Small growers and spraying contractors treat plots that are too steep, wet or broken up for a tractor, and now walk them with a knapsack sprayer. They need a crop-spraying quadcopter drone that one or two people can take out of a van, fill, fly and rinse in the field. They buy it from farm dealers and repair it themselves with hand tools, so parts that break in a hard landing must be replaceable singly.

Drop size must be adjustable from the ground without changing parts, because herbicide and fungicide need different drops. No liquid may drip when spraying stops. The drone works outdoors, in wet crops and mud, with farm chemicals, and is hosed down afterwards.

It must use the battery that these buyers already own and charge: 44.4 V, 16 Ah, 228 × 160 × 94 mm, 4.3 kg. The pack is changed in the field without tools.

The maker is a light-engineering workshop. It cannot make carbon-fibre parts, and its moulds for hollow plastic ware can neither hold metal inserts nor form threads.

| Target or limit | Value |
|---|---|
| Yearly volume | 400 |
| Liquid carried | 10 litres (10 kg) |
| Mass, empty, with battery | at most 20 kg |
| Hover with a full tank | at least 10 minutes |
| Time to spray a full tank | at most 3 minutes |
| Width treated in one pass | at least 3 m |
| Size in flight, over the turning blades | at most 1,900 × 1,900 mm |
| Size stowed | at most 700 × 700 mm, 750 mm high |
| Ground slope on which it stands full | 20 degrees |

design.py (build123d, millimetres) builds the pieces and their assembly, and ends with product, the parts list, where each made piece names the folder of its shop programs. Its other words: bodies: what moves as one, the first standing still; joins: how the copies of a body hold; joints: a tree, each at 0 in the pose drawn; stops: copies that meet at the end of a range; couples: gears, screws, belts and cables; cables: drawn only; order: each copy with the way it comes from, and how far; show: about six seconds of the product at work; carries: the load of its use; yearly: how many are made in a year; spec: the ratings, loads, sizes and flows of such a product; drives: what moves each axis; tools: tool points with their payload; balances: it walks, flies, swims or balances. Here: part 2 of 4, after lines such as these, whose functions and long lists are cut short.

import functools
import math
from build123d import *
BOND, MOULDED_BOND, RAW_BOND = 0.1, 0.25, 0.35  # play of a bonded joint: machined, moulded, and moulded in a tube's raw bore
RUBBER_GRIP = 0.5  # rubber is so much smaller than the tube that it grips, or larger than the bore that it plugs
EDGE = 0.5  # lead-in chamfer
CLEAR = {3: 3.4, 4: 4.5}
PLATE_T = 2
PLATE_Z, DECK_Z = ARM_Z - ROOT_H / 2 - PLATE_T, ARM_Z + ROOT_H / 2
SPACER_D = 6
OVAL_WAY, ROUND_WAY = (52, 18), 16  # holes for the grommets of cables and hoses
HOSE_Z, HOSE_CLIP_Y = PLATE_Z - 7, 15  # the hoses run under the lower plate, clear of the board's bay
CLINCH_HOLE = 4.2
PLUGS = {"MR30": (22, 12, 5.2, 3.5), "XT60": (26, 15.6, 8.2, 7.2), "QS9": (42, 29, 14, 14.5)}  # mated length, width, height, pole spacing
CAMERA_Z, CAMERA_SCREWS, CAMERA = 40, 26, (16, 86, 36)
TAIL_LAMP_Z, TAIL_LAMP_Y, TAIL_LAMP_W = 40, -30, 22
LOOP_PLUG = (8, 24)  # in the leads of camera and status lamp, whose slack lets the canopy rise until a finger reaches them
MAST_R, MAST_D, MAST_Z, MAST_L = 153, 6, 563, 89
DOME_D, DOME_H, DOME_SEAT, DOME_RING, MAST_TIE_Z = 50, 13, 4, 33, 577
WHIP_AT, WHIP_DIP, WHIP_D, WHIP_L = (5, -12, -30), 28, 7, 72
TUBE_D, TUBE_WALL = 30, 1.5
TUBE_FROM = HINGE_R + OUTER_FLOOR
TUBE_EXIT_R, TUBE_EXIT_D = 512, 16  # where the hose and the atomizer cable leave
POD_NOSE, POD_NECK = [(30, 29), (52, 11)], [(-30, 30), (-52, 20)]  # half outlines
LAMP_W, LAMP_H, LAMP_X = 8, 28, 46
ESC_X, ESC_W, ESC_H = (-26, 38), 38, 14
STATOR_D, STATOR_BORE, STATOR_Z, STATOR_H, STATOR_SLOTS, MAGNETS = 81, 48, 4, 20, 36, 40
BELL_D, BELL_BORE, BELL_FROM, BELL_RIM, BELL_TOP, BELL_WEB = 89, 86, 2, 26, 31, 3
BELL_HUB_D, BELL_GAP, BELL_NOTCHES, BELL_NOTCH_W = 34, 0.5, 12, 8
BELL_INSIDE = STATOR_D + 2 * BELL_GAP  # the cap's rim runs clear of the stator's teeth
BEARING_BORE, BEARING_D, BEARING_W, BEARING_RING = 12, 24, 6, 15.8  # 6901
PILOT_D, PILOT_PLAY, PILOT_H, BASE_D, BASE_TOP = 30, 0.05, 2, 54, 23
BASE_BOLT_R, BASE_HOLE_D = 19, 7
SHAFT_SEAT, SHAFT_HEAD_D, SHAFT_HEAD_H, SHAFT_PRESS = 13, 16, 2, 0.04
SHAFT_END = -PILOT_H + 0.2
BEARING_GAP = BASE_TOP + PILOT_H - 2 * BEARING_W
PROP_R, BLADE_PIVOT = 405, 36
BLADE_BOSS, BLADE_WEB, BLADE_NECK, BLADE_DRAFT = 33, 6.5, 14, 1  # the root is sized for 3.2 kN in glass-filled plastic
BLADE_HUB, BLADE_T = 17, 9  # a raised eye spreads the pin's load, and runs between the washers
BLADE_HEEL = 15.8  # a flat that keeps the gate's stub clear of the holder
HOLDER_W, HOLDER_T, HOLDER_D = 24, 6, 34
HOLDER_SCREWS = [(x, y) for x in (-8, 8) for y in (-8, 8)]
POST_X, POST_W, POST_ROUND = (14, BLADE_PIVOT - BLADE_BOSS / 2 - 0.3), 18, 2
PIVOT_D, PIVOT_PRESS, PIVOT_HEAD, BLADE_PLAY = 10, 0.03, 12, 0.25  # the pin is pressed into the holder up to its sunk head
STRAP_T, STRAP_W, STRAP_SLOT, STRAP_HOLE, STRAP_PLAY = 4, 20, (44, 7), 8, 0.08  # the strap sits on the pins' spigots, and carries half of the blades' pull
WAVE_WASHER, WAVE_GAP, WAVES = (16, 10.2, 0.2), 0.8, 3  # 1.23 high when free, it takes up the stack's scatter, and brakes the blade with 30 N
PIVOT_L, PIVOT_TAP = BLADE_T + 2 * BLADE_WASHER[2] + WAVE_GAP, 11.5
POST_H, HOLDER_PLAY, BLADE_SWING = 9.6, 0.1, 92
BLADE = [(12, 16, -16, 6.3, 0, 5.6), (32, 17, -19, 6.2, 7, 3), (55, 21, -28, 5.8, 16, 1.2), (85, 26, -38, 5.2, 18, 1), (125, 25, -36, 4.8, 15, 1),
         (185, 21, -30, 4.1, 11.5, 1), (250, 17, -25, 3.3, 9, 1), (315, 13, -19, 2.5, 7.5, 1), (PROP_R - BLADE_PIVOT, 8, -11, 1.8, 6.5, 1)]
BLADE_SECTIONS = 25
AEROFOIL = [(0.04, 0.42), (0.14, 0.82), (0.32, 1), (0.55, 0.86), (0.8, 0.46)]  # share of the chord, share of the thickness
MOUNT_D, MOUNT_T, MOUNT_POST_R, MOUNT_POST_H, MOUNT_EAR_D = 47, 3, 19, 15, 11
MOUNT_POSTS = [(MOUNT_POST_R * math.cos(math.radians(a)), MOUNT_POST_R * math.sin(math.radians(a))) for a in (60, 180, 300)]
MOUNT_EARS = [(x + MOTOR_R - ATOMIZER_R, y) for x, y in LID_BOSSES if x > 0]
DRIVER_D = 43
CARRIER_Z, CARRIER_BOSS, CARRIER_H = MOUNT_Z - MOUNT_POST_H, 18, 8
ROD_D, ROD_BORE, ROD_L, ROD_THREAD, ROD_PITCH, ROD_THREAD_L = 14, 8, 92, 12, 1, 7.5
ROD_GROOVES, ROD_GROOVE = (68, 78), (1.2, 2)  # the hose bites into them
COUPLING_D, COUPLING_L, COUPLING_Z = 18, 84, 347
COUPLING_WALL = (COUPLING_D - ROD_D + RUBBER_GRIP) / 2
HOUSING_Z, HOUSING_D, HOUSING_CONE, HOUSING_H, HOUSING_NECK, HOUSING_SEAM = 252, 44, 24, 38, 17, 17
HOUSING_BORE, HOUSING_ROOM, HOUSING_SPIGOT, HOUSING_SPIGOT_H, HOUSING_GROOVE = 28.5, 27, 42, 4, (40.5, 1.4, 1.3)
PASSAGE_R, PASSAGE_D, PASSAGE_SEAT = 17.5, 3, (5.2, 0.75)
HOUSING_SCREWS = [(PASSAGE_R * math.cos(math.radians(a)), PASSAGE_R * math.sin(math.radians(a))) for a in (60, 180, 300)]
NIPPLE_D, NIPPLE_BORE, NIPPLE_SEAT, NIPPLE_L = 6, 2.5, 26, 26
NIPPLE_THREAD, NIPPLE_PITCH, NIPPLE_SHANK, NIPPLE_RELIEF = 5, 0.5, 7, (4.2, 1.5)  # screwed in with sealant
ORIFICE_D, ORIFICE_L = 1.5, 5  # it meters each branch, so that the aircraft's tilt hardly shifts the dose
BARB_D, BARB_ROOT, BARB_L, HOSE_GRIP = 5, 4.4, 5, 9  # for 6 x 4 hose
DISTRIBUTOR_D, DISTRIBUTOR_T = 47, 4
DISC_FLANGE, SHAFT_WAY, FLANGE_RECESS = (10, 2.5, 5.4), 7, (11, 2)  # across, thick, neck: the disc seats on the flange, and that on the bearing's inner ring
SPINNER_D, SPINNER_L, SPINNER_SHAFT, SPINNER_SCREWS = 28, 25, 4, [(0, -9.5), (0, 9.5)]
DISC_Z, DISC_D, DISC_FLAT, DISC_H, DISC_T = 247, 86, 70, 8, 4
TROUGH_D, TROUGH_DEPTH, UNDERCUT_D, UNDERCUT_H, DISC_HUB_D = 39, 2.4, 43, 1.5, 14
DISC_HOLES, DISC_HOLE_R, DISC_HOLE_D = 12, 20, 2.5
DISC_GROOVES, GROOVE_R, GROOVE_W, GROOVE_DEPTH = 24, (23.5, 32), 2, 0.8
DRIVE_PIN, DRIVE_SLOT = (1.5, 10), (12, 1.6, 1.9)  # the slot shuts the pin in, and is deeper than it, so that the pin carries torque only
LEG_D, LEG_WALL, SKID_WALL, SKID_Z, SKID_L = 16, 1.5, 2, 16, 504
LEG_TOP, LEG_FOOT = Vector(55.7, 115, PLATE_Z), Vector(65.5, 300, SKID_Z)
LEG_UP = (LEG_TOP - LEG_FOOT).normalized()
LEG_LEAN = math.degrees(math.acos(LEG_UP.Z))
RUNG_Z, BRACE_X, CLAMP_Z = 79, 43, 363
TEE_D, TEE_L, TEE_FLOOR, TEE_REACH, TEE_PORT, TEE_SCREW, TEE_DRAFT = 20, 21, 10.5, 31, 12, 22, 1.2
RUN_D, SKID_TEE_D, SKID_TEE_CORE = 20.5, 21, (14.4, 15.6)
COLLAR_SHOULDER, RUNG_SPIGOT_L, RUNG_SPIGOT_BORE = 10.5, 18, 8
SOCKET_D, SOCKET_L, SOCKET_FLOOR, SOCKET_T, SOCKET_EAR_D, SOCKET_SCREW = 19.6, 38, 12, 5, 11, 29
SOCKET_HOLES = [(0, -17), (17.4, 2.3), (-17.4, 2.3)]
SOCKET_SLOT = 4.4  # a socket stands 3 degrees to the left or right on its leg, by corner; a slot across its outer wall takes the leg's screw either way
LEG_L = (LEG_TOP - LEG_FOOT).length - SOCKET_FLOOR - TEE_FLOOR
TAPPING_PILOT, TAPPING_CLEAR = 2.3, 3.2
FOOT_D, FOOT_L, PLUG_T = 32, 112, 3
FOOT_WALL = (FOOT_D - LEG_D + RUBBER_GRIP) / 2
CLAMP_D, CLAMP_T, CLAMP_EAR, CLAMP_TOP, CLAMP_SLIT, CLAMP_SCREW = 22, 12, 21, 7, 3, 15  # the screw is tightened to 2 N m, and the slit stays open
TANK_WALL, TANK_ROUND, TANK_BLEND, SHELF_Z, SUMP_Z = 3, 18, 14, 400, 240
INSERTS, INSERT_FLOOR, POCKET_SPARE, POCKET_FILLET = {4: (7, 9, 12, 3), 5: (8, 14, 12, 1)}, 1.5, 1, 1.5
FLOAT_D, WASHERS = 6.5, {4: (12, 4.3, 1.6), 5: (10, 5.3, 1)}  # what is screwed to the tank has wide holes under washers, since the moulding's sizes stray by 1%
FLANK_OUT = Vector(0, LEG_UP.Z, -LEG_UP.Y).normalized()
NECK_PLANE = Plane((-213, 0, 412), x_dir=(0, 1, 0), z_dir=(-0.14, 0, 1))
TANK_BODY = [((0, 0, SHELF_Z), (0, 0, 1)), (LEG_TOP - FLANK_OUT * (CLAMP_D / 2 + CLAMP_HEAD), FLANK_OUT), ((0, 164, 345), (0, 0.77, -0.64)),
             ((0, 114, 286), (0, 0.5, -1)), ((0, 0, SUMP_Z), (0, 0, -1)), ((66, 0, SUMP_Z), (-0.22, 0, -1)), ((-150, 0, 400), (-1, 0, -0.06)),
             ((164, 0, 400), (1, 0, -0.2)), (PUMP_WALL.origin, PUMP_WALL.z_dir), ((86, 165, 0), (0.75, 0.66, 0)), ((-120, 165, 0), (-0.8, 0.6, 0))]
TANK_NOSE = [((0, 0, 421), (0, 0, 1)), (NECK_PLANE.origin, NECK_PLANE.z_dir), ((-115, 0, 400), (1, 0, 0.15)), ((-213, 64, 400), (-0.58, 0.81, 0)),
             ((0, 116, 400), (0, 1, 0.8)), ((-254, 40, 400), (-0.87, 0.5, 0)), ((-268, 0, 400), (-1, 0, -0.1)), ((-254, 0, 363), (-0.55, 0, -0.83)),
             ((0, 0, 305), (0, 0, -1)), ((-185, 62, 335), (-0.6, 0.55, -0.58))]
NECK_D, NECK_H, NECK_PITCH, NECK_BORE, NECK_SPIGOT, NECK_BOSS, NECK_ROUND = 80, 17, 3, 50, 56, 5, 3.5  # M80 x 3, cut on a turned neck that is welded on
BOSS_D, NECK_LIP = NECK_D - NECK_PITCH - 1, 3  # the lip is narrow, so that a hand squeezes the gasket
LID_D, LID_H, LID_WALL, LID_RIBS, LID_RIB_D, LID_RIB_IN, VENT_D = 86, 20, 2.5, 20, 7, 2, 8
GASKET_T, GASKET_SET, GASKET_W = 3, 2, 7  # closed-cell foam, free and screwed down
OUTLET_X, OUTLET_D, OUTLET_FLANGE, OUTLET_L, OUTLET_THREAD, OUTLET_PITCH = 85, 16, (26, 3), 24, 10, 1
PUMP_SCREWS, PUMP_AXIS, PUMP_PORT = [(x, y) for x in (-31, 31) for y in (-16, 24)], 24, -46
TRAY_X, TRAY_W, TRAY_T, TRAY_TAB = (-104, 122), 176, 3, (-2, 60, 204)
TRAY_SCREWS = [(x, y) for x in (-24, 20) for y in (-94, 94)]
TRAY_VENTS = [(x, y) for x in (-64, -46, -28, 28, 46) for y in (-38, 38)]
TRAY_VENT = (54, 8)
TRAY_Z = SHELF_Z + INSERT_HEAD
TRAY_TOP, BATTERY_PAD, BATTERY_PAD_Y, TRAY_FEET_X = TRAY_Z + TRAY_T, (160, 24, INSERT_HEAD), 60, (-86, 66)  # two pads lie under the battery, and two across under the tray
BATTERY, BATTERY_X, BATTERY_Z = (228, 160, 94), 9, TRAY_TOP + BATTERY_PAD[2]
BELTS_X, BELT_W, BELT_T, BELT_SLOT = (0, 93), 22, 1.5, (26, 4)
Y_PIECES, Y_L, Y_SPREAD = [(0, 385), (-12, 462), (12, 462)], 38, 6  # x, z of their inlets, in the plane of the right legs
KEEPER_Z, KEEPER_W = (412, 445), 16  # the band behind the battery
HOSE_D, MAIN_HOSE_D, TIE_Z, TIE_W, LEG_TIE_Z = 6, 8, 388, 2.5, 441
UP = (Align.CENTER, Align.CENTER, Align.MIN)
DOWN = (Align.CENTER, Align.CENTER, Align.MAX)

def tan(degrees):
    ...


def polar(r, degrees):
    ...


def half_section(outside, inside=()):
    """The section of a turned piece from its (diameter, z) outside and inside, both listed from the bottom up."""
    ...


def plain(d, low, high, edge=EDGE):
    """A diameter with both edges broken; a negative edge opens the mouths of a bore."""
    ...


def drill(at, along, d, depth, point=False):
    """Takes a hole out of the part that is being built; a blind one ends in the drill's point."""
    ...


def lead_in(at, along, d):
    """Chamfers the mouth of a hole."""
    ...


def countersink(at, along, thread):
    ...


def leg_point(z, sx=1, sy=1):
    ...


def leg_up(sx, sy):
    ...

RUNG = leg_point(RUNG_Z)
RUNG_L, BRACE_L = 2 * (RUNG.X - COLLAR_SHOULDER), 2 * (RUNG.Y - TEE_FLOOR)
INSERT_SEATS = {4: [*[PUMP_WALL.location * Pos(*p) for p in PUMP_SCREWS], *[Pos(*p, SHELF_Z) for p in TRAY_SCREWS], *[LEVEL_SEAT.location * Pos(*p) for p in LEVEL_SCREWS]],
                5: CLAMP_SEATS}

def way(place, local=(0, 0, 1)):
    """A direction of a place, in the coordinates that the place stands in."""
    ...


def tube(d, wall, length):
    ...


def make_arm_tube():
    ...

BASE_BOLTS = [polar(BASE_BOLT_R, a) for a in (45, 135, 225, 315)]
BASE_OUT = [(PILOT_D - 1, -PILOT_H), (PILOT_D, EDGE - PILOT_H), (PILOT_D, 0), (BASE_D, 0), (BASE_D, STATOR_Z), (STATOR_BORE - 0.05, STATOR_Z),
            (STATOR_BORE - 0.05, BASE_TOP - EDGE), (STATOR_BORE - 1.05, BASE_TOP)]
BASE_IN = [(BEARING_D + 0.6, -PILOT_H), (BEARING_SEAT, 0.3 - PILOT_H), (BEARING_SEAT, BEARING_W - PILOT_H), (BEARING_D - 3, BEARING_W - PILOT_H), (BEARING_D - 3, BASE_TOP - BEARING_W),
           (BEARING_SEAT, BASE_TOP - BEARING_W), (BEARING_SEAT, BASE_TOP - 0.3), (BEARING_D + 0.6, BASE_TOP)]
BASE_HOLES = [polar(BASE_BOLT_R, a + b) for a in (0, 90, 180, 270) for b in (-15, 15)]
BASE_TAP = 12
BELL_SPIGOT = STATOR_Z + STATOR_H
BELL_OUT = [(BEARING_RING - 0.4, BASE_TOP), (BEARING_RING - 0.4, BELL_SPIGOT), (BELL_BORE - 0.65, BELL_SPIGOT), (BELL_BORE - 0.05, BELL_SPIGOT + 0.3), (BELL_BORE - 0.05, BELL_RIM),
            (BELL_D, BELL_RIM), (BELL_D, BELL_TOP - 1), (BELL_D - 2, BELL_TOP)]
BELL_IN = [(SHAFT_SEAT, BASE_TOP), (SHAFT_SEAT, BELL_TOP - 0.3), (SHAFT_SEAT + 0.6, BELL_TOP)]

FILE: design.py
SHAFT_OUT = [(BEARING_BORE - 1, SHAFT_END), (BEARING_BORE, SHAFT_END + EDGE), (BEARING_BORE, BASE_TOP), (SHAFT_SEAT + SHAFT_PRESS, BASE_TOP + EDGE), (SHAFT_SEAT + SHAFT_PRESS, BELL_TOP),
             (SHAFT_HEAD_D, BELL_TOP), (SHAFT_HEAD_D, BELL_TOP + SHAFT_HEAD_H - EDGE), (SHAFT_HEAD_D - 1, BELL_TOP + SHAFT_HEAD_H)]
SHAFT_TAP = 12
DISTANCE_OUT, DISTANCE_IN = plain(15, 0, BEARING_GAP, 0.2), [(BEARING_BORE + 0.2, 0), (BEARING_BORE + 0.2, BEARING_GAP)]


def make_stator_base():
    with BuildPart() as base:
        revolve(half_section(BASE_OUT, BASE_IN), Axis.Z)
        for x, y in BASE_BOLTS:
            drill((x, y, 0), (0, 0, 1), 4, BASE_TAP)
        with Locations(*BASE_HOLES):
            Hole(BASE_HOLE_D / 2)
    return base.part


def make_bell_cap():
    with BuildPart() as cap:
        revolve(half_section(BELL_OUT, BELL_IN), Axis.Z)
        with BuildSketch(Plane.XY.offset(BELL_SPIGOT)):  # room for the windings, and the vents in the rim
            Circle(BELL_INSIDE / 2)
            Circle(BELL_HUB_D / 2, mode=Mode.SUBTRACT)
            with PolarLocations(BELL_D / 2, BELL_NOTCHES):
                Rectangle(14, BELL_NOTCH_W)
        extrude(amount=BELL_TOP - BELL_WEB - BELL_SPIGOT, mode=Mode.SUBTRACT)
        with Locations(*HOLDER_SCREWS):
            Hole(1.5)
    return cap.part


def make_rotor_shaft():
    with BuildPart() as shaft:
        revolve(half_section(SHAFT_OUT), Axis.Z)
        drill((0, 0, SHAFT_END), (0, 0, 1), 5, SHAFT_TAP)
    return shaft.part


def make_bearing_spacer():
    with BuildPart() as spacer:
        revolve(half_section(DISTANCE_OUT, DISTANCE_IN), Axis.Z)
    return spacer.part


# ---------------------------------------------------------------- propeller
PIVOTS = [(-BLADE_PIVOT, 0), (BLADE_PIVOT, 0)]
PIVOT_TOP, PIVOT_SPIGOT = PIVOT_L + STRAP_T - 0.3, STRAP_HOLE - STRAP_PLAY  # z from the top of the holder
PIVOT_OUT = [(PIVOT_HEAD - 0.2, 0.1 - HOLDER_T), (PIVOT_D + PIVOT_PRESS, (PIVOT_HEAD - PIVOT_D - PIVOT_PRESS) / 2 - HOLDER_T), (PIVOT_D + PIVOT_PRESS, 0), (PIVOT_D - 0.05, EDGE),
             (PIVOT_D - 0.05, PIVOT_L - 0.1), (PIVOT_D - 0.25, PIVOT_L), (PIVOT_SPIGOT, PIVOT_L), (PIVOT_SPIGOT, PIVOT_TOP - EDGE), (PIVOT_SPIGOT - 1, PIVOT_TOP)]


def holder_outline():
    with BuildSketch() as shape:
        SlotCenterToCenter(2 * BLADE_PIVOT, HOLDER_W)
        Circle(HOLDER_D / 2)
        fillet([v for v in shape.vertices() if abs(v.X) < HOLDER_D / 2], 8)
    return shape.sketch


def holder_posts():
    with BuildSketch(Plane.XY.offset(HOLDER_T)) as shape:
        with Locations(*[(side * sum(POST_X) / 2, 0) for side in (-1, 1)]):
            RectangleRounded(POST_X[1] - POST_X[0], POST_W, POST_ROUND)
    return shape.sketch


def make_blade_holder():
    with BuildPart() as holder:
        extrude(holder_outline(), HOLDER_T)
        extrude(holder_posts(), POST_H)
        Hole((SHAFT_HEAD_D + HOLDER_PLAY) / 2)
        with Locations(*HOLDER_SCREWS):
            Hole(CLEAR[3] / 2)
        with Locations(*PIVOTS):
            Hole(PIVOT_D / 2)
            Cone(PIVOT_HEAD / 2, 0, PIVOT_HEAD / 2, align=UP, mode=Mode.SUBTRACT)
    return holder.part


def make_blade_strap(hole=STRAP_HOLE):
    with BuildPart() as strap:
        with BuildSketch():
            SlotCenterToCenter(2 * BLADE_PIVOT, STRAP_W)
            SlotOverall(*STRAP_SLOT, mode=Mode.SUBTRACT)
            with Locations(*PIVOTS):
                Circle(hole / 2, mode=Mode.SUBTRACT)
        extrude(amount=STRAP_T)
    return strap.part


def make_pivot_pin():
    with BuildPart() as pin:
        revolve(half_section(PIVOT_OUT), Axis.Z)
        drill((0, 0, PIVOT_TOP), (0, 0, -1), 5, PIVOT_TAP)
    return pin.part


def blade_section(hand, x, lead, trail, thick, angle, land):
    """An aerofoil with a nearly flat underside, sheared to its pitch."""
    at = lambda share, z: Vector(x, hand * (y := lead + (trail - lead) * share), y * tan(angle) + z)
    skins = [[at(0, side * land / 2), *[at(s, side * (land / 2 + t * part * (thick - land))) for s, t in AEROFOIL], at(1, side * land / 2)]
             for side, part in ((1, 0.55 + min(angle, 6) / 20), (-1, 0.45 - min(angle, 6) / 20))]
    spots = [0, *[s for s, _ in AEROFOIL], 1]
    return Face(Wire([*[Edge.make_spline(skin, parameters=spots) for skin in skins], *[Edge.make_line(skins[0][k], skins[1][k]) for k in (0, -1)]]))


def evenly(rows, count):
    """Rows at even steps, on curves that pass through the given ones and never overshoot them."""
    rates = [[(v - u) / (b[0] - a[0]) for u, v in zip(a, b)] for a, b in zip(rows, rows[1:])]
    slopes = [rates[0], *([2 * p * q / (p + q) if p * q > 0 else 0 for p, q in zip(a, b)] for a, b in zip(rates, rates[1:])), rates[-1]]
    out = []
    for i in range(count):
        x = rows[0][0] + (rows[-1][0] - rows[0][0]) * i / (count - 1)
        k = max(k for k, row in enumerate(rows[:-1]) if row[0] <= x)
        step = rows[k + 1][0] - rows[k][0]
        t = (x - rows[k][0]) / step
        out.append([(1 - t) ** 2 * ((1 + 2 * t) * a + t * step * p) + t * t * ((3 - 2 * t) * b + (t - 1) * step * q) for a, b, p, q in zip(rows[k], rows[k + 1], slopes[k], slopes[k + 1])])
    return out


def blade(hand):
    with BuildPart() as piece:
        loft([blade_section(hand, *row) for row in evenly(BLADE, BLADE_SECTIONS)])
        with BuildSketch():
            Circle(BLADE_BOSS / 2)
            Rectangle(BLADE_NECK, BLADE_BOSS, align=(Align.MIN, Align.CENTER))
        extrude(amount=BLADE_WEB / 2, both=True, taper=BLADE_DRAFT)
        with BuildSketch():
            Circle(BLADE_HUB / 2)
        extrude(amount=BLADE_T / 2, both=True, taper=3 * BLADE_DRAFT)
        Hole((PIVOT_D - 0.05 + BLADE_PLAY) / 2)
        with Locations((-BLADE_HEEL, 0, 0)):
            Box(BLADE_BOSS, BLADE_BOSS, BLADE_BOSS, align=(Align.MAX, Align.CENTER, Align.CENTER), mode=Mode.SUBTRACT)
    return piece.part


def make_anticlockwise_blade():
    return blade(1)


def make_clockwise_blade():
    return blade(-1)


# ---------------------------------------------------------------- atomizer
CARRIER_OUT = [(CARRIER_BOSS - 1, -CARRIER_H), (CARRIER_BOSS, EDGE - CARRIER_H), (CARRIER_BOSS, -MOUNT_T), (MOUNT_D - 0.6, -MOUNT_T), (MOUNT_D, 0.3 - MOUNT_T), (MOUNT_D, 0)]
CARRIER_IN = [(ROD_THREAD, -CARRIER_H), (ROD_THREAD, 0)]
ROD_RELIEF = (ROD_THREAD - 1.6, 2)
ROD_OUT = [(ROD_THREAD - 1.4, -ROD_THREAD_L), (ROD_THREAD, 0.7 - ROD_THREAD_L), (ROD_THREAD, -ROD_RELIEF[1]), (ROD_RELIEF[0], -ROD_RELIEF[1]), (ROD_RELIEF[0], 0), (ROD_D, 0),
           *[p for z in ROD_GROOVES for p in ((ROD_D, z), (ROD_D - ROD_GROOVE[0], z), (ROD_D - ROD_GROOVE[0], z + ROD_GROOVE[1]), (ROD_D, z + ROD_GROOVE[1]))], (ROD_D, ROD_L - 2), (ROD_D - 1.4, ROD_L)]
ROD_IN = [(ROD_BORE, -ROD_THREAD_L), (ROD_BORE, ROD_L)]
SEAM = (HOUSING_D - 0.8, HOUSING_SEAM, 1)
HOUSING_OUT = [(HOUSING_SPIGOT - 0.65, 0), (HOUSING_SPIGOT - 0.05, 0.3),
               *[p for top, (d, z, w) in ((HOUSING_SPIGOT - 0.05, HOUSING_GROOVE),) for p in ((top, z), (d, z), (d, z + w), (top, z + w))],
               (HOUSING_SPIGOT - 0.05, HOUSING_SPIGOT_H + 0.2), (HOUSING_D, HOUSING_SPIGOT_H + 0.2),
               (HOUSING_D, SEAM[1]), (SEAM[0], SEAM[1]), (SEAM[0], SEAM[1] + SEAM[2]), (HOUSING_D, SEAM[1] + SEAM[2]), (HOUSING_D, HOUSING_CONE), (HOUSING_NECK, HOUSING_H)]
HOUSING_IN = [(HOUSING_BORE + 0.6, 0), (HOUSING_BORE, 0.3), (HOUSING_BORE, HOUSING_ROOM), (ROD_THREAD, HOUSING_ROOM), (ROD_THREAD, HOUSING_H)]
HOUSING_TAP = 9
DISTRIBUTOR_OUT = plain(DISTRIBUTOR_D, -DISTRIBUTOR_T, HOUSING_SPIGOT_H)
RECESS_TOP = FLANGE_RECESS[1] - DISTRIBUTOR_T
DISTRIBUTOR_IN = [(FLANGE_RECESS[0], -DISTRIBUTOR_T), (FLANGE_RECESS[0], RECESS_TOP), (SHAFT_WAY, RECESS_TOP), (SHAFT_WAY, 0),
                  (HOUSING_SPIGOT, 0), (HOUSING_SPIGOT, HOUSING_SPIGOT_H - 0.8), (HOUSING_SPIGOT + 0.8, HOUSING_SPIGOT_H)]
NIPPLE_OUT = [(NIPPLE_RELIEF[0], -NIPPLE_SHANK), (NIPPLE_THREAD, 0.4 - NIPPLE_SHANK), (NIPPLE_THREAD, -NIPPLE_RELIEF[1]), (NIPPLE_RELIEF[0], -NIPPLE_RELIEF[1]), (NIPPLE_RELIEF[0], 0), (NIPPLE_D, 0),
              (NIPPLE_D, NIPPLE_L - HOSE_GRIP), (BARB_ROOT, NIPPLE_L - HOSE_GRIP), (BARB_ROOT, NIPPLE_L - BARB_L), (BARB_D, NIPPLE_L - BARB_L), (3.6, NIPPLE_L)]
ORIFICE_TOP = ORIFICE_L - NIPPLE_SHANK
NIPPLE_IN = [(ORIFICE_D, -NIPPLE_SHANK), (ORIFICE_D, ORIFICE_TOP - (NIPPLE_BORE - ORIFICE_D) / 2 / tan(70)), (NIPPLE_BORE, ORIFICE_TOP), (NIPPLE_BORE, NIPPLE_L)]
NIPPLE_TAP = NIPPLE_SHANK + 0.8
DISC_SEAT = DISC_Z - HOUSING_Z
FLANGE_OUT = [*plain(DISC_FLANGE[0], DISC_SEAT, DISC_SEAT + DISC_FLANGE[1], 0.2), (DISC_FLANGE[2], DISC_SEAT + DISC_FLANGE[1]), (DISC_FLANGE[2], 0)]
FLANGE_IN = [(SPINNER_SHAFT + 0.05, DISC_SEAT), (SPINNER_SHAFT + 0.05, 0)]
DISC_OUT = [(DISC_D, -DISC_H), (DISC_D, 0.6 - DISC_H), (DISC_FLAT, 0)]
DISC_IN = [(DISC_D - 2, -DISC_H), (DISC_FLAT, -DISC_T), (SPINNER_SHAFT + 0.02, -DISC_T), (SPINNER_SHAFT + 0.02, 0)]


def mount_outline():
    with BuildSketch() as shape:
        Circle(MOUNT_D / 2)
        with Locations((MOUNT_EARS[0][0], 0)):
            SlotCenterToCenter(2 * MOUNT_EARS[1][1], MOUNT_EAR_D, rotation=90)
        fillet([v for v in shape.vertices() if abs(math.hypot(v.X, v.Y) - MOUNT_D / 2) < 0.01 and abs(v.Y) > 10], 2.2)
    return shape.sketch


def make_atomizer_mount():
    with BuildPart() as mount:
        extrude(mount_outline(), MOUNT_T)
        with Locations(*MOUNT_EARS, *MOUNT_POSTS):
            Hole(CLEAR[3] / 2)
        for x, y in MOUNT_POSTS:
            countersink((x, y, MOUNT_T), (0, 0, -1), 3)
    return mount.part


def make_rod_carrier():
    with BuildPart() as carrier:
        revolve(half_section(CARRIER_OUT, CARRIER_IN), Axis.Z)
        with Locations(*MOUNT_POSTS):
            Hole(CLEAR[3] / 2)
    return carrier.part


def make_drop_rod():
    with BuildPart() as rod:
        revolve(half_section(ROD_OUT, ROD_IN), Axis.Z)
    return rod.part


def make_coupling_hose():
    return tube(COUPLING_D, COUPLING_WALL, COUPLING_L)


def make_atomizer_housing():
    with BuildPart() as housing:
        revolve(half_section(HOUSING_OUT, HOUSING_IN), Axis.Z)
        drill((PASSAGE_R, 0, 0), (0, 0, 1), PASSAGE_D, HOUSING_H)
        drill((PASSAGE_R, 0, 0), (0, 0, 1), *PASSAGE_SEAT)
        drill((PASSAGE_R, 0, NIPPLE_SEAT + 2), (0, 0, 1), NIPPLE_D + 2, HOUSING_H)
        drill((PASSAGE_R, 0, NIPPLE_SEAT + 2), (0, 0, -1), NIPPLE_THREAD, NIPPLE_TAP)
        for x, y in HOUSING_SCREWS:
            drill((x, y, 0), (0, 0, 1), 3, HOUSING_TAP)
    return housing.part


def make_distributor():
    with BuildPart() as distributor:
        revolve(half_section(DISTRIBUTOR_OUT, DISTRIBUTOR_IN), Axis.Z)
        drill((PASSAGE_R, 0, 0), (0, 0, -1), PASSAGE_D, DISTRIBUTOR_T)
        for x, y in HOUSING_SCREWS + SPINNER_SCREWS:
            drill((x, y, 0), (0, 0, -1), CLEAR[3], DISTRIBUTOR_T)
            countersink((x, y, -DISTRIBUTOR_T), (0, 0, 1), 3)
    return distributor.part


def make_inlet_nipple():
    with BuildPart() as nipple:
        revolve(half_section(NIPPLE_OUT, NIPPLE_IN), Axis.Z)
    return nipple.part


def make_disc_flange():
    with BuildPart() as flange:
        revolve(half_section(FLANGE_OUT, FLANGE_IN), Axis.Z)
    return flange.part


def make_spray_disc():
    """Liquid falls into the trough, is flung under its lip, passes the holes and runs out along the grooves and the cone underneath."""
    with BuildPart() as disc:
        revolve(half_section(DISC_OUT, DISC_IN), Axis.Z)
        for d, height in ((TROUGH_D, TROUGH_DEPTH), (UNDERCUT_D, UNDERCUT_H)):
            with BuildSketch(Plane.XY.offset(-TROUGH_DEPTH)):
                Circle(d / 2)
                Circle(DISC_HUB_D / 2, mode=Mode.SUBTRACT)
            extrude(amount=height, mode=Mode.SUBTRACT)
        with BuildSketch():
            SlotOverall(*DRIVE_SLOT[:2])
        extrude(amount=-DRIVE_SLOT[2], mode=Mode.SUBTRACT)
        with Locations((0, 0, -TROUGH_DEPTH)):
            with PolarLocations(DISC_HOLE_R, DISC_HOLES):
                Cylinder(DISC_HOLE_D / 2, DISC_T, align=DOWN, mode=Mode.SUBTRACT)
        with BuildSketch(Plane.XY.offset(-DISC_T)):
            with PolarLocations(sum(GROOVE_R) / 2, DISC_GROOVES):
                SlotCenterToCenter(GROOVE_R[1] - GROOVE_R[0], GROOVE_W)
        extrude(amount=GROOVE_DEPTH, mode=Mode.SUBTRACT)
    return disc.part


# ---------------------------------------------------------------- landing gear
LEG_BORE, TEE_BORE = LEG_D + BOND, LEG_D + MOULDED_BOND
SOCKET_FLANGE = Rot(-LEG_LEAN, 0, 0)  # the flange's top face in the socket, whose z runs up the leg
SOCKET_SHIFT, SOCKET_CORE = 0.9, (LEG_D / 2 - 0.4, LEG_D / 2 - 1.8)  # the flange leans with the pull; radii of the cored hole
LEG_SCREWS = (TEE_SCREW - TEE_FLOOR, (RUNG - LEG_FOOT).length - TEE_FLOOR, LEG_L + SOCKET_FLOOR - SOCKET_SCREW)
BRACE_SCREWS = (TEE_SCREW - TEE_FLOOR, BRACE_L + TEE_FLOOR - TEE_SCREW)
# Each fitting is set and held by a screw in a pilot hole of its tube, so that the gear needs no jig and a bent tube can be changed
SKID_SCREWS = [SKID_L / 2 + side * LEG_FOOT.X for side in (-1, 1)]
RUNG_SCREWS = [RUNG_L / 2 + side * BRACE_X for side in (-1, 1)]
RUNG_SCREW_WAY = Vector(0, FLANK_OUT.Z, -FLANK_OUT.Y)  # in the brace's tee
SKID_WAY = Vector(math.sqrt(1 - LEG_UP.X ** 2), 0, LEG_UP.X)  # in the skid's tee, whose z runs up the leg


def socket_slot():
    """The way of the leg's screw, on the outer side, away from which the leg leans."""
    with BuildSketch(Plane((0, 0, -SOCKET_SCREW), x_dir=(1, 0, 0), z_dir=(0, 1, 0))) as shape:
        SlotOverall(SOCKET_SLOT, TAPPING_CLEAR)
    return shape.sketch


def make_leg_socket(machined=True):
    with BuildPart() as socket:
        with Locations((0, 0, 6)):
            Cone(SOCKET_D / 2, SOCKET_D / 2 + 1, SOCKET_L + 6, align=DOWN)
        split(bisect_by=Plane(SOCKET_FLANGE).offset(-1), keep=Keep.BOTTOM)
        with BuildSketch(Plane(SOCKET_FLANGE)):
            with Locations(*[(x, y - SOCKET_SHIFT) for x, y in SOCKET_HOLES]):
                Circle(SOCKET_EAR_D / 2 + 0.5)
            with Locations((0, -1.5)):
                Circle(SOCKET_D / 2 + 2.5)
            make_hull()
        extrude(amount=SOCKET_T / math.cos(math.radians(LEG_LEAN)), dir=(0, 0, -1))
        with Locations((0, 0, -SOCKET_L)):  # the cored hole
            Cone(*SOCKET_CORE, SOCKET_L + 6, align=UP, mode=Mode.SUBTRACT)
        if machined:
            drill((0, 0, -SOCKET_L), (0, 0, 1), LEG_BORE, SOCKET_L - SOCKET_FLOOR, point=True)
            lead_in((0, 0, -SOCKET_L), (0, 0, 1), LEG_BORE)
            extrude(socket_slot(), SOCKET_D, mode=Mode.SUBTRACT)
            for x, y in SOCKET_HOLES:
                drill((SOCKET_FLANGE * Pos(x, y)).position, -way(SOCKET_FLANGE), CLEAR[4], SOCKET_T)
    return socket.part


def piloted_tube(wall, length, pilots):
    with BuildPart() as piece:
        add(tube(LEG_D, wall, length))
        for z in pilots:
            drill((0, 0, z), (0, -1, 0), TAPPING_PILOT, LEG_D)
    return piece.part


def make_leg():
    return piloted_tube(LEG_WALL, LEG_L, LEG_SCREWS)


def make_skid():
    return piloted_tube(SKID_WALL, SKID_L, SKID_SCREWS)


def make_rung():
    return piloted_tube(LEG_WALL, RUNG_L, RUNG_SCREWS)


def make_brace():
    return piloted_tube(LEG_WALL, BRACE_L, BRACE_SCREWS)


def make_skid_sleeve():
    return tube(FOOT_D, FOOT_WALL, FOOT_L)


def tee_run(waist=TEE_BORE, mouth=TEE_BORE + TEE_L * tan(TEE_DRAFT), edge=EDGE):
    """The cores that run through a tee, along x. They open to both ends by their draft, which lets a leg lean in its collar."""
    with BuildPart() as bore:
        half = [(waist, 0), (mouth, TEE_L / 2 - edge), *[(mouth + 2 * edge, TEE_L / 2)] * bool(edge)]
        revolve(half_section([*[(d, -z) for d, z in half[:0:-1]], *half]).rotate(Axis.Y, 90), Axis.X)
    return bore.part


def tee_branch():
    return turned([(TEE_PORT, 0), (TEE_PORT + 0.4, TEE_FLOOR), (TEE_BORE, TEE_FLOOR), (TEE_BORE + 0.4, TEE_REACH - EDGE), (TEE_BORE + 0.4 + 2 * EDGE, TEE_REACH)])


def collar_branch():
    return turned([(RUNG_SPIGOT_BORE, 0), (RUNG_SPIGOT_BORE + 0.8, COLLAR_SHOULDER + RUNG_SPIGOT_L)])


def skid_tee_branch():
    return turned([(TEE_PORT - 1, 0), (TEE_PORT, TEE_FLOOR - 1), (SKID_TEE_CORE[0] - 0.2, TEE_FLOOR + 1), (SKID_TEE_CORE[1], TEE_REACH)])


def make_brace_tee(drilled=True):
    with BuildPart() as tee:
        Cylinder(RUN_D / 2, TEE_L, rotation=(0, 90, 0))
        Cylinder(TEE_D / 2, TEE_REACH, align=UP)
        add(tee_run(), mode=Mode.SUBTRACT)
        add(tee_branch(), mode=Mode.SUBTRACT)
        drill((0, 0, TEE_SCREW), (0, 1, 0), TAPPING_CLEAR, TEE_D)
        if drilled:
            drill((0, 0, 0), RUNG_SCREW_WAY, TAPPING_CLEAR, TEE_D)
    return tee.part

def make_skid_tee(drilled=True):
    with BuildPart() as tee:
        Cylinder(SKID_TEE_D / 2 + 0.25, TEE_L + 1, rotation=(0, 90, 0))
        Cylinder(SKID_TEE_D / 2, TEE_REACH, align=UP)
        Box(TEE_L, 2 * TEE_D, 3 * TEE_REACH, mode=Mode.INTERSECT)
        add(tee_run(*SKID_TEE_CORE, 0), mode=Mode.SUBTRACT)
        add(skid_tee_branch(), mode=Mode.SUBTRACT)
        if drilled:
            drill(SKID_WAY * -TEE_L, SKID_WAY, LEG_BORE, 2 * TEE_L)
            drill((0, 0, TEE_REACH), (0, 0, -1), LEG_BORE, TEE_REACH - TEE_FLOOR, point=True)
            lead_in((0, 0, TEE_REACH), (0, 0, -1), LEG_BORE)
            for side in (-1, 1):
                lead_in(SKID_WAY * side * (TEE_L / 2 + 0.2), SKID_WAY * -side, LEG_BORE)
            for z in (0, TEE_SCREW):
                drill((0, -TEE_D, z), (0, 1, 0), TAPPING_CLEAR, 2 * TEE_D)
    return tee.part


def make_rung_collar():
    with BuildPart() as collar:
        Cylinder(RUN_D / 2, TEE_L, rotation=(0, 90, 0))
        Cylinder(LEG_D / 2, COLLAR_SHOULDER, align=UP)
        Cylinder(LEG_D / 2 - LEG_WALL - RAW_BOND / 2, COLLAR_SHOULDER + RUNG_SPIGOT_L, align=UP)
        chamfer(collar.edges().sort_by(Axis.Z)[-1], EDGE)
        add(tee_run(), mode=Mode.SUBTRACT)
        add(collar_branch(), mode=Mode.SUBTRACT)
        for z in (0, RUNG.X - BRACE_X):
            drill((0, -TEE_D, z), (0, 1, 0), TAPPING_CLEAR, 2 * TEE_D)
    return collar.part


def clamp_outline():
    with BuildSketch() as shape:
        Circle(CLAMP_D / 2)
        with Locations((-CLAMP_EAR / 2, (CLAMP_TOP - CLAMP_D / 2) / 2)):
            Rectangle(CLAMP_EAR, CLAMP_TOP + CLAMP_D / 2)
        fillet([v for v in shape.vertices() if v.X < -CLAMP_EAR + 1], 1)
        fillet([v for v in shape.vertices() if abs(v.Y - CLAMP_TOP) < 0.01 and v.X > -CLAMP_D / 2], 3.5)
    return shape.sketch


def make_tank_clamp():
    with BuildPart() as clamp:
        extrude(clamp_outline(), CLAMP_T / 2, both=True)
        Hole(LEG_D / 2)
        Box(CLAMP_EAR, CLAMP_SLIT, CLAMP_T, align=(Align.MAX, Align.CENTER, Align.CENTER), mode=Mode.SUBTRACT)
        drill((-CLAMP_SCREW, CLAMP_TOP, 0), (0, -1, 0), FLOAT_D, CLAMP_D)
    return clamp.part


# ---------------------------------------------------------------- tank
def rounded_block(faces, radius, inset):
    """The body that these faces bound, with all edges rounded, and moved in by inset."""
    with BuildPart() as block:
        with Locations((0, 0, 330)):
            Box(700, 500, 400)
        for at, out in faces:
            at, out = Vector(at), Vector(out).normalized()
            for side in (1, -1) if out.Y else (1,):
                point, normal = Vector(at.X, side * at.Y, at.Z), Vector(out.X, side * out.Y, out.Z)
                split(bisect_by=Plane(point - normal * radius, z_dir=normal), keep=Keep.BOTTOM)
        offset(amount=radius - inset, kind=Kind.ARC)
    return block.part


@functools.cache
def tank_body(inset):
    blocks = rounded_block(TANK_BODY, TANK_ROUND, inset), rounded_block(TANK_NOSE, TANK_ROUND - 1, inset)
    with BuildPart() as body:
        add(blocks[0] + blocks[1])
        fillet([edge for edge in body.edges() if all(block.shell().distance_to(edge @ 0.5) < 0.001 for block in blocks)], TANK_BLEND + inset)
        with Locations(NECK_PLANE.offset(-14)):
            Cylinder(BOSS_D / 2 - inset, NECK_BOSS + 14 - inset, align=UP)
        rims = [edge for edge in body.edges() if abs(Vector(*tuple(NECK_PLANE.to_local_coords(edge @ 0.5))[:2]).length - BOSS_D / 2 + inset) < 0.001 and edge.geom_type != GeomType.LINE]
        root = [edge for edge in rims if NECK_PLANE.to_local_coords(edge @ 0.5).Z < 1]
        fillet(root, 1 + inset)
        fillet(body.edges().sort_by(Axis(NECK_PLANE.origin, NECK_PLANE.z_dir))[-1], NECK_ROUND - inset)
    return body.part


def insert_pocket(size, wall=0):
    """What a pin of the mould leaves free; with a wall, the boss that closes over it."""
    d, length = INSERTS[size][:2]
    with BuildPart() as pocket:
        Cylinder(d / 2 + wall, length + POCKET_SPARE + wall, align=DOWN)
        fillet(pocket.edges().sort_by(Axis.Z)[0], wall + POCKET_SPARE / 2)
    return pocket.part


def pockets(wall=0):
    return [seat * insert_pocket(size, wall) for size, seats in INSERT_SEATS.items() for seat in seats]


def make_tank(opened=True):
    with BuildPart() as room:
        add(tank_body(TANK_WALL))
        bosses, skin = pockets(TANK_WALL), tank_body(TANK_WALL).shell()
        add(bosses, mode=Mode.SUBTRACT)
        on_boss = lambda point: any(boss.distance_to(point) < 0.01 for boss in bosses if (boss.position - point).length < 4 * TANK_WALL)
        fillet([edge for edge in room.edges() if on_boss(edge @ 0.5) and skin.distance_to(edge @ 0.5) < 0.01], POCKET_FILLET)
    with BuildPart() as tank:
        add(tank_body(0))
        add([room.part, *pockets()], mode=Mode.SUBTRACT)
        if opened:
            drill(NECK_PLANE.offset(NECK_BOSS - TANK_WALL - 1).origin, NECK_PLANE.z_dir, NECK_SPIGOT, 6)
            drill((OUTLET_X, 0, SUMP_Z - 1), (0, 0, 1), OUTLET_D, 6)
    return tank.part


NECK_CORE = NECK_D - NECK_PITCH
LID_INSIDE = LID_H - LID_WALL
LID_THREAD = LID_INSIDE - 1.5 * NECK_PITCH
LID_Z = NECK_H + GASKET_SET - LID_INSIDE
NECK_THREAD, LIP_D = LID_Z + LID_THREAD - 1.5, NECK_CORE - 1
NECK_OUT = [(NECK_SPIGOT - 1, NECK_BOSS - TANK_WALL), (NECK_SPIGOT, NECK_BOSS - TANK_WALL + EDGE), (NECK_SPIGOT, NECK_BOSS), (NECK_D, NECK_BOSS), (NECK_D, NECK_THREAD),
            (LIP_D, NECK_THREAD + 1.5), (LIP_D, NECK_H)]
NECK_IN = [(NECK_BORE, NECK_BOSS - TANK_WALL), (NECK_BORE, NECK_BOSS + 2), (LIP_D - 2 * NECK_LIP, NECK_H - 3), (LIP_D - 2 * NECK_LIP, NECK_H)]
LID_IN = [(NECK_D, 0), (NECK_D, LID_THREAD), (NECK_CORE, LID_THREAD), (NECK_CORE, LID_INSIDE)]
LID_CORE = (NECK_CORE / 2 - 0.1, NECK_CORE / 2 - 0.35)  # radii as moulded


def make_filler_neck():
    with BuildPart() as neck:
        revolve(half_section(NECK_OUT, NECK_IN), Axis.Z)
    return neck.part


def make_filler_cap(threaded=True):
    """z = 0 is the mouth."""
    with BuildPart() as cap:
        Cone(LID_D / 2 + 0.4, LID_D / 2, LID_H, align=UP)
        fillet(cap.edges().sort_by(Axis.Z)[-1], 2.5)
        with PolarLocations(LID_D / 2 - LID_RIB_IN, LID_RIBS):
            Cone(LID_RIB_D / 2, LID_RIB_D / 2 - 0.3, LID_H - 3, align=UP)
        Cone(*LID_CORE, LID_INSIDE, align=UP, mode=Mode.SUBTRACT)
        if threaded:
            revolve(half_section(LID_IN), Axis.Z, mode=Mode.SUBTRACT)
        Hole(VENT_D / 2)
    return cap.part


def make_cap_gasket():
    return tube(NECK_CORE + RUBBER_GRIP, GASKET_W, GASKET_T)


OUTLET_OUT = [(OUTLET_D - 1, -OUTLET_L), (OUTLET_D, EDGE - OUTLET_L), (OUTLET_D, -OUTLET_FLANGE[1]), (OUTLET_FLANGE[0], -OUTLET_FLANGE[1]), (OUTLET_FLANGE[0], 0),
              (OUTLET_D, 0), (OUTLET_D, TANK_WALL - EDGE), (OUTLET_D - 1, TANK_WALL)]
DRAIN = (12, -3)
OUTLET_IN = [(OUTLET_THREAD, -OUTLET_L), (OUTLET_THREAD, DRAIN[1]), DRAIN, (DRAIN[0], TANK_WALL)]


def make_tank_outlet():
    with BuildPart() as outlet:
        revolve(half_section(OUTLET_OUT, OUTLET_IN), Axis.Z)
    return outlet.part


BELT_SLOTS = [(x, side * (BATTERY[1] / 2 + BELT_SLOT[1] / 2)) for x in BELTS_X for side in (-1, 1)]


def tray_outline():
    with BuildSketch() as shape:
        with Locations((sum(TRAY_X) / 2, 0)):
            Rectangle(TRAY_X[1] - TRAY_X[0], TRAY_W)
        with Locations((TRAY_TAB[0], 0)):
            Rectangle(*TRAY_TAB[1:])
        fillet(shape.vertices(), 5)
    return shape.sketch


def make_battery_tray():
    with BuildPart() as tray:
        extrude(tray_outline(), TRAY_T)
        with BuildSketch():
            with Locations(*BELT_SLOTS):
                SlotOverall(*BELT_SLOT)
            with Locations(*TRAY_VENTS):
                SlotOverall(*TRAY_VENT, rotation=90)
            with Locations(*TRAY_SCREWS):
                Circle(FLOAT_D / 2)
        extrude(amount=TRAY_T, mode=Mode.SUBTRACT)
    return tray.part


def make_battery_pad():
    with BuildPart() as pad:
        with BuildSketch():
            RectangleRounded(*BATTERY_PAD[:2], 4)
        extrude(amount=BATTERY_PAD[2])
    return pad.part


# ---------------------------------------------------------------- bought parts
def turned(outside, inside=()):
    with BuildPart() as piece:
        revolve(half_section(outside, inside), Axis.Z)
    return piece.part


def ring(outside, bore, low, high):
    return turned([(outside, low), (outside, high)], [(bore, low), (bore, high)])


def screw(kind, d, length):
    """z = 0 is the face that bears on the work; for a countersunk screw, its top."""
    shank = [(0.8 * d, -length), (d, 0.12 * d - length)]
    head, key = {"ISO4762": ([(d, 0), (1.5 * d + 1, 0), (1.5 * d + 1, 0.9 * d), (1.35 * d + 0.9, d)], 0.8 * d),
                 "ISO7380": ([(d, 0), (1.9 * d, 0), (1.9 * d, 0.08 * d), (1.7 * d, 0.24 * d), (1.3 * d, 0.43 * d), (0.8 * d, 0.55 * d)], 0.6 * d),
                 "TAPPING": ([(d, 0), (1.9 * d, 0), (1.9 * d, 0.45 * d), (1.1 * d, 0.8 * d)], 0.6 * d),
                 "ISO10642": ([(d, -0.62 * d), (2.24 * d, 0)], 0.62 * d)}[kind]
    with BuildPart() as piece:
        revolve(half_section(shank + head), Axis.Z)
        with BuildSketch(Plane.XY.offset(head[-1][1])):
            RegularPolygon(key / 2, 6, major_radius=False)
        extrude(amount=-0.4 * d, mode=Mode.SUBTRACT)
    return piece.part


def make_locknut():
    with BuildPart() as nut:
        with BuildSketch():
            RegularPolygon(3.5, 6, major_radius=False)
        extrude(amount=3.2)
        with Locations((0, 0, 3.2)):
            Cone(3.3, 2.8, 1.8, align=UP)
        Hole(2)
    return nut.part


def make_wave_washer():
    """At its working height; the lower crests stand on z = 0."""
    d, bore, thick = WAVE_WASHER
    rise = (WAVE_GAP - thick) / 2
    rims = [Edge.make_spline([(*polar(size / 2, a), rise + rise * math.cos(math.radians(WAVES * a))) for a in range(0, 360, 10)], periodic=True) for size in (bore, d)]
    with BuildPart() as washer:
        extrude(Face.make_surface_from_curves(*rims), thick, dir=(0, 0, 1))
    return washer.part


def o_ring(bore, cord):
    with BuildPart() as piece:
        Torus((bore + cord) / 2, cord / 2)
    return piece.part


def dowel(d, length):
    return turned(plain(d, 0, length, d / 10))


def make_oval_grommet(grips=()):
    """The panel stands on z = 0. With grips, each a place and a lead's diameter, it is closed but for the holes that squeeze these leads."""
    flange = PLATE_T
    with BuildPart() as piece:
        for grow, z, height in ((2.5 * flange, -flange, flange), (0, 0, PLATE_T), (2.5 * flange, PLATE_T, flange)):
            with BuildSketch(Plane.XY.offset(z)):
                SlotOverall(OVAL_WAY[0] + grow, OVAL_WAY[1] + grow)
            extrude(amount=height)
        with BuildSketch(Plane.XY.offset(-flange)):
            for x, d in grips:
                with Locations((x, 0)):
                    Circle(d / 2)
            if not grips:
                SlotOverall(OVAL_WAY[0] - 2 * flange, OVAL_WAY[1] - 2 * flange)
        extrude(amount=PLATE_T + 2 * flange, mode=Mode.SUBTRACT)
    return piece.part


def round_grommet(hole, bore, panel, outside):
    """The panel hangs under z = 0."""
    with BuildPart() as piece:
        with Locations((0, 0, panel / 2), (0, 0, -1.5 * panel)):
            Cylinder(outside / 2, panel)
        fillet(piece.edges().filter_by(GeomType.CIRCLE), 0.4 * panel)
        Cylinder(hole / 2, panel, align=DOWN)
        Hole(bore / 2)
        fillet([edge for edge in piece.edges().filter_by(GeomType.CIRCLE) if abs(edge.radius - bore / 2) < 0.01], 0.2 * panel)
    return piece.part


def make_tube_grommet():
    """As it lies in the arm tube's curved wall."""
    lip = 1
    with BuildPart() as piece:
        with Locations(Pos(0, 0, -TUBE_D)):
            add(tube(TUBE_D + 2 * lip, TUBE_WALL + 2 * lip, 2 * TUBE_D))
        with Locations(Rot(90, 0, 0)):
            Cylinder(TUBE_EXIT_D / 2 + lip, TUBE_D, align=UP, mode=Mode.INTERSECT)
        with Locations(Pos(0, 0, TUBE_FROM - TUBE_EXIT_R)):
            add(make_arm_tube(), mode=Mode.SUBTRACT)
        drill((0, 0, 0), (0, -1, 0), TUBE_EXIT_D - 3, TUBE_D)
    return piece.part


def make_clinch_nut():
    return turned([(CLINCH_HOLE, -0.9), (CLINCH_HOLE, 0), (6.3, 0), (6.3, 1.5)], [(3, -0.9), (3, 1.5)])


def make_tank_insert(size):
    """The tank's skin is at z = 0."""
    d, length, head, height = INSERTS[size]
    with BuildPart() as insert:  # without the two opposed knurls, 0.4 larger, round which the wall melts
        Cylinder(d / 2, length, align=DOWN)
        chamfer(insert.edges().sort_by(Axis.Z)[0], EDGE)
        Cylinder(head / 2, height, align=UP)
        drill((0, 0, height), (0, 0, -1), size, height + length - INSERT_FLOOR)
    return insert.part


def make_tube_plug():
    stem, head = LEG_D - 2 * SKID_WALL + RUBBER_GRIP, LEG_D - RUBBER_GRIP - 0.1
    return turned([(stem - 2, -12), (stem, -11), (stem, 0), (head, 0), (head, PLUG_T - 1), (head - 2, PLUG_T)])


def make_stator():
    with BuildPart() as stator:
        with BuildSketch(Plane.XY.offset(STATOR_Z)):
            Circle(STATOR_D / 2)
            Circle(STATOR_BORE / 2, mode=Mode.SUBTRACT)
            with PolarLocations(STATOR_D / 2 - 6, STATOR_SLOTS, 5):
                Rectangle(13, 1.4, mode=Mode.SUBTRACT)
        extrude(amount=STATOR_H)
    return stator.part


def make_winding():
    """The end turns of the coils, with the wire that lies in the slots between them."""
    with BuildPart() as winding:
        for z in (STATOR_Z - 2.5, STATOR_Z + STATOR_H):
            with BuildSketch(Plane.XY.offset(z)):
                Circle(STATOR_D / 2 - 10.5)
                with PolarLocations(STATOR_D / 2 - 7, STATOR_SLOTS):
                    Rectangle(10, 4.2)
                Circle(BASE_D / 2 + 0.8, mode=Mode.SUBTRACT)
            extrude(amount=2.5)
        with BuildSketch(Plane.XY.offset(STATOR_Z)):
            with PolarLocations(STATOR_D / 2 - 7, STATOR_SLOTS, 5):
                Rectangle(10, 1.3)
        extrude(amount=STATOR_H)
    return winding.part


def make_magnet_ring():
    with BuildPart() as rotor:
        add(ring(BELL_D, BELL_BORE, BELL_FROM, BELL_RIM))
        with BuildSketch(Plane.XY.offset(STATOR_Z)):
            with PolarLocations(STATOR_D / 2 + 1.7, MAGNETS):
                Rectangle(2.4 + 0.4, 5.4)
        extrude(amount=STATOR_H - 0.2)
    return rotor.part


def make_speed_controller():
    """A potted board on a heat spreader, with its capacitors side by side on top."""
    with BuildPart() as unit:
        with Locations((sum(ESC_X) / 2, 0, 0)):
            Box(ESC_X[1] - ESC_X[0], ESC_W, ESC_H, align=UP)
        fillet(unit.edges().filter_by(Axis.Z), 3)
        with Locations(*[(-8, y, ESC_H) for y in (-11, 0, 11)]):
            Cylinder(5, 24, rotation=(0, 90, 0))
    return unit.part


def make_pod_lamp():
    with BuildPart() as lamp:
        Box(POD_NOSE[1][0] + 0.5 - LAMP_X, LAMP_W - 0.2, LAMP_H, align=(Align.MIN, Align.CENTER, Align.MIN))
        fillet(lamp.edges().filter_by(Axis.Z).group_by(Axis.X)[-1], 1)
    return lamp.part


def make_atomizer_driver():
    with BuildPart() as driver:
        Cylinder(DRIVER_D / 2, MOUNT_POST_H, align=UP)
        with Locations(*MOUNT_POSTS):
            Hole(SPACER_D / 2 + 0.3)
    return driver.part


SPINNER_BEARING = (9, 5.6, 4)  # 684: outside, inner ring, width
SPINNER_BEARINGS_Z = (0, SPINNER_L - 1 - SPINNER_BEARING[2])
SPINDLE_END = DISC_Z - DISC_T - 7 - HOUSING_Z
DRIVE_PIN_Z = DISC_SEAT - DRIVE_SLOT[2] / 2


def make_atomizer_motor_case():
    seat, width = SPINNER_BEARING[0], SPINNER_BEARING[2]
    with BuildPart() as case:
        revolve(half_section(plain(SPINNER_D, 0, SPINNER_L, 0.3), [(seat, 0), (seat, width), (13, width), (13, SPINNER_BEARINGS_Z[1]), (seat, SPINNER_BEARINGS_Z[1]),
                                                                   (seat, SPINNER_L - 1), (7, SPINNER_L - 1), (7, SPINNER_L - 0.6), (0, SPINNER_L - 0.6), (0, SPINNER_L)]), Axis.Z)
        for x, y in SPINNER_SCREWS:
            drill((x, y, 0), (0, 0, 1), 3, 7)
    return case.part


def make_atomizer_motor_rotor():
    low, high, collar = SPINNER_BEARING[2], SPINNER_BEARINGS_Z[1], SPINNER_BEARING[1] - 0.2
    with BuildPart() as rotor:
        revolve(half_section([(3.2, SPINDLE_END), (SPINNER_SHAFT, SPINDLE_END + 0.4), (SPINNER_SHAFT, low), (collar, low), (collar, low + 1), (12, low + 1), (12, high - 1),
                              (collar, high - 1), (collar, high), (SPINNER_SHAFT, high), (SPINNER_SHAFT, SPINNER_L - 1.2)]), Axis.Z)
        drill((-5, 0, DRIVE_PIN_Z), (1, 0, 0), DRIVE_PIN[0], 10)
    return rotor.part


def cable_tie(d, hose):
    """Drawn round a tube, and round the hose or the leads beside it if there are any."""
    with BuildPart() as tie:
        for grow, mode in ((1, Mode.ADD), (0, Mode.SUBTRACT)):
            with BuildSketch():
                Circle(d / 2 + grow)
                if hose:
                    with Locations((d / 2 + HOSE_D / 2 + 0.3, 0)):
                        Circle(HOSE_D / 2 + 0.3 + grow)
                    Polygon(*[(x, side * (y + grow)) for side in (1, -1) for x, y in ((d / 4.5, d / 2.3), (d / 2 + 4.6, HOSE_D / 2))[::-side]], align=None)
            extrude(amount=TIE_W, mode=mode)
        with Locations((-d / 2 - 2, 0, TIE_W / 2)):
            Box(3.6, 5, 4.7)
    return tie.part


def union(d):
    half = [(2 * d, -20), (2 * d, -18.5), (1.6 * d, -18.5), (1.6 * d, -17.5), (2 * d, -17.5), (2 * d, -6), (1.5 * d, -3)]
    return turned(half + [(a, -z) for a, z in half[::-1]], [(d, -20), (d, 20)])


def make_loop_plug():
    d, length = LOOP_PLUG
    return turned([(d - 3, -length / 2), (d, 3 - length / 2), (d, -0.4), (d - 1, 0), (d, 0.4), (d, length / 2 - 3), (d - 3, length / 2)], [(2.5, -length / 2), (2.5, length / 2)])


def make_hose_clip():
    """It hangs under z = 0, with a jaw for each of two hoses."""
    drop = PLATE_Z - HOSE_Z
    with BuildPart() as clip:
        Box(4 * Y_SPREAD, 14, 1.5, align=DOWN)
        Box(4 * Y_SPREAD - 2, 8, drop + 2, align=DOWN)
        for side in (-1, 1):
            drill((side * Y_SPREAD, -5, -drop), (0, 1, 0), HOSE_D, 10)
    return clip.part


def make_cable_coupling():
    return turned([(6, -21), (9, -13), (9, -4), (11.5, -4), (11.5, 6), (9, 6), (9, 13), (6, 21)], [(4, -21), (4, 21)])


def make_y_piece():
    with BuildPart() as piece:
        Cylinder(7, Y_L / 2, align=UP)
        with BuildSketch(Plane.XY.offset(Y_L / 2 - 3)):
            SlotCenterToCenter(2 * Y_SPREAD - 2, 13)
        extrude(amount=8)
        with Locations(*[(x, 0, Y_L / 2) for x in (-Y_SPREAD, Y_SPREAD)]):
            Cylinder(5.6, Y_L / 2, align=UP)
        drill((0, 0, 0), (0, 0, 1), 5, Y_L / 2)
        with Locations((0, 0, Y_L / 2 + 1)):
            Box(2 * Y_SPREAD + 3, 4, 4, mode=Mode.SUBTRACT)
        for x in (-Y_SPREAD, Y_SPREAD):
            drill((x, 0, Y_L), (0, 0, -1), 4, Y_L / 2 - 1)
    return piece.part


def connector(size, share=1):
    """A mated plug and socket, or a share of their length; x = 0 is the face that the wires leave."""
    length, width, height, _ = PLUGS[size]
    length *= share
    with BuildPart() as plug:
        Box(length, width, height, align=(Align.MAX, Align.CENTER, Align.MIN))
        chamfer(plug.edges().filter_by(Axis.X).group_by(Axis.Y)[-1], height / 4)
        with Locations((-length / 3, 0, height)):
            Box(0.6, width, 1, mode=Mode.SUBTRACT)
    return plug.part


def make_plug_boot():
    _, width, height, _ = PLUGS["QS9"]
    with BuildPart() as boot:
        with BuildSketch(Plane.YZ):
            RectangleRounded(width + 1, height + 1, 2)
        with BuildSketch(Plane.YZ.offset(16)):
            RectangleRounded(width - 3, height - 1, 4)
        loft()
    return boot.part


def module(size):
    """An electronics unit in its case, with a row of sockets in its top at each end."""
    _, _, length, width, height = size
    with BuildPart() as unit:
        Box(length, width, height, align=UP)
        fillet(unit.edges().filter_by(Axis.Z), 3)
        chamfer(unit.faces().sort_by(Axis.Z)[-1].edges(), 1)
        with Locations((0, 0, height)):
            with GridLocations(length - 12, 6, 2, int(width // 8)):
                Box(4, 3, 1, mode=Mode.SUBTRACT)
    return unit.part


def make_satellite_dome():
    with BuildPart() as dome:
        Cylinder(DOME_D / 2, DOME_H, align=UP)
        fillet(dome.edges().sort_by(Axis.Z)[-1], 6)
        fillet(dome.edges().sort_by(Axis.Z)[0], 4)
        with Locations((0, 0, DOME_H)):  # the seam of its lid
            Torus(DOME_RING / 2, 0.5, mode=Mode.SUBTRACT)
        drill((0, 0, 0), (0, 0, 1), MAST_D + BOND, DOME_SEAT)
    return dome.part


def make_whip_aerial():
    return turned([(WHIP_D, 0), (WHIP_D, 22), (WHIP_D - 1, 24), (WHIP_D - 2, WHIP_L - 1), (WHIP_D - 4, WHIP_L)])


def make_camera():
    depth, width, height = CAMERA
    with BuildPart() as camera:
        with BuildSketch():
            RectangleRounded(height, width, 12)
        extrude(amount=depth, taper=5)
        fillet(camera.faces().sort_by(Axis.Z)[-1].edges(), 3)
        for y, d in ((-CAMERA_SCREWS, 16), (0, 12), (CAMERA_SCREWS, 16)):
            drill((0, y, depth), (0, 0, -1), d, 2)
        for y in (-CAMERA_SCREWS, CAMERA_SCREWS):
            drill((0, y, 0), (0, 0, 1), 3, 9)
    return camera.part


def make_tail_lamp():
    with BuildPart() as lamp:
        Box(TAIL_LAMP_W, TAIL_LAMP_W, 6, align=UP)
        fillet(lamp.edges().filter_by(Axis.Z), 4)
        chamfer(lamp.faces().sort_by(Axis.Z)[-1].edges(), 2)
    return lamp.part


def make_battery():
    with BuildPart() as pack:
        Box(*BATTERY, align=UP)
        fillet(pack.edges(), 4)
        with Locations(*[Plane((x, side * BATTERY[1] / 2, BATTERY[2] - 25), z_dir=(0, side, 0)) for x in (-61, 31, 106) for side in (-1, 1)]):
            Cone(2.8, 1.8, 1.2, align=UP)  # the screws of its case
    return pack.part


def make_battery_belt():
    under = BATTERY_Z - TRAY_Z
    with BuildPart() as belt:
        with BuildSketch(Plane.YZ):
            with Locations((0, (BATTERY[2] - under) / 2)):
                RectangleRounded(BATTERY[1] + 2 * BELT_T, BATTERY[2] + under + 2 * BELT_T, BELT_T)
                Rectangle(BATTERY[1], BATTERY[2] + under, mode=Mode.SUBTRACT)
        extrude(amount=BELT_W / 2, both=True)
    return belt.part


def make_keeper_band():
    """Looped round the rear legs and drawn across the battery's end."""
    leg, back, side = leg_point(KEEPER_Z[0]), BATTERY_X + BATTERY[0] / 2, BATTERY[1] / 2
    slope = Vector(KEEPER_Z[0] - KEEPER_Z[1], 0, back - leg.X)
    with BuildPart() as band:
        with BuildSketch(Plane.XY.offset(SHELF_Z - 20)):
            half = [(leg.X - 1, leg.Y), (back, side), (back, 0), (back + 1, 0), (back + 1, side + 0.4), (leg.X, leg.Y + 0.4)]
            Polygon(*half[:2], *[(x, -y) for x, y in half[1::-1] + half[:3:-1]], *half[4:], align=None)
        extrude(amount=100, dir=(0, 0, 1))
        for sign, keep in ((1, Keep.BOTTOM), (-1, Keep.TOP)):
            split(bisect_by=Plane(leg + Vector(0, 0, sign * KEEPER_W / 2), z_dir=slope), keep=keep)
        with Locations(*[Plane(leg_point(KEEPER_Z[0], 1, sy), z_dir=leg_up(1, sy)) for sy in (-1, 1)]):
            Cylinder(LEG_D / 2 + 1, KEEPER_W + 8)
            Cylinder(LEG_D / 2, 3 * KEEPER_W, mode=Mode.SUBTRACT)
    return band.part


PUMP_MOTOR, PUMP_HEAD = (42, -14, 42), (46, -62, 40)  # diameter, from, to; width, end, height
PUMP_LINE = Plane((0, 0, PUMP_AXIS), z_dir=(0, 1, 0))
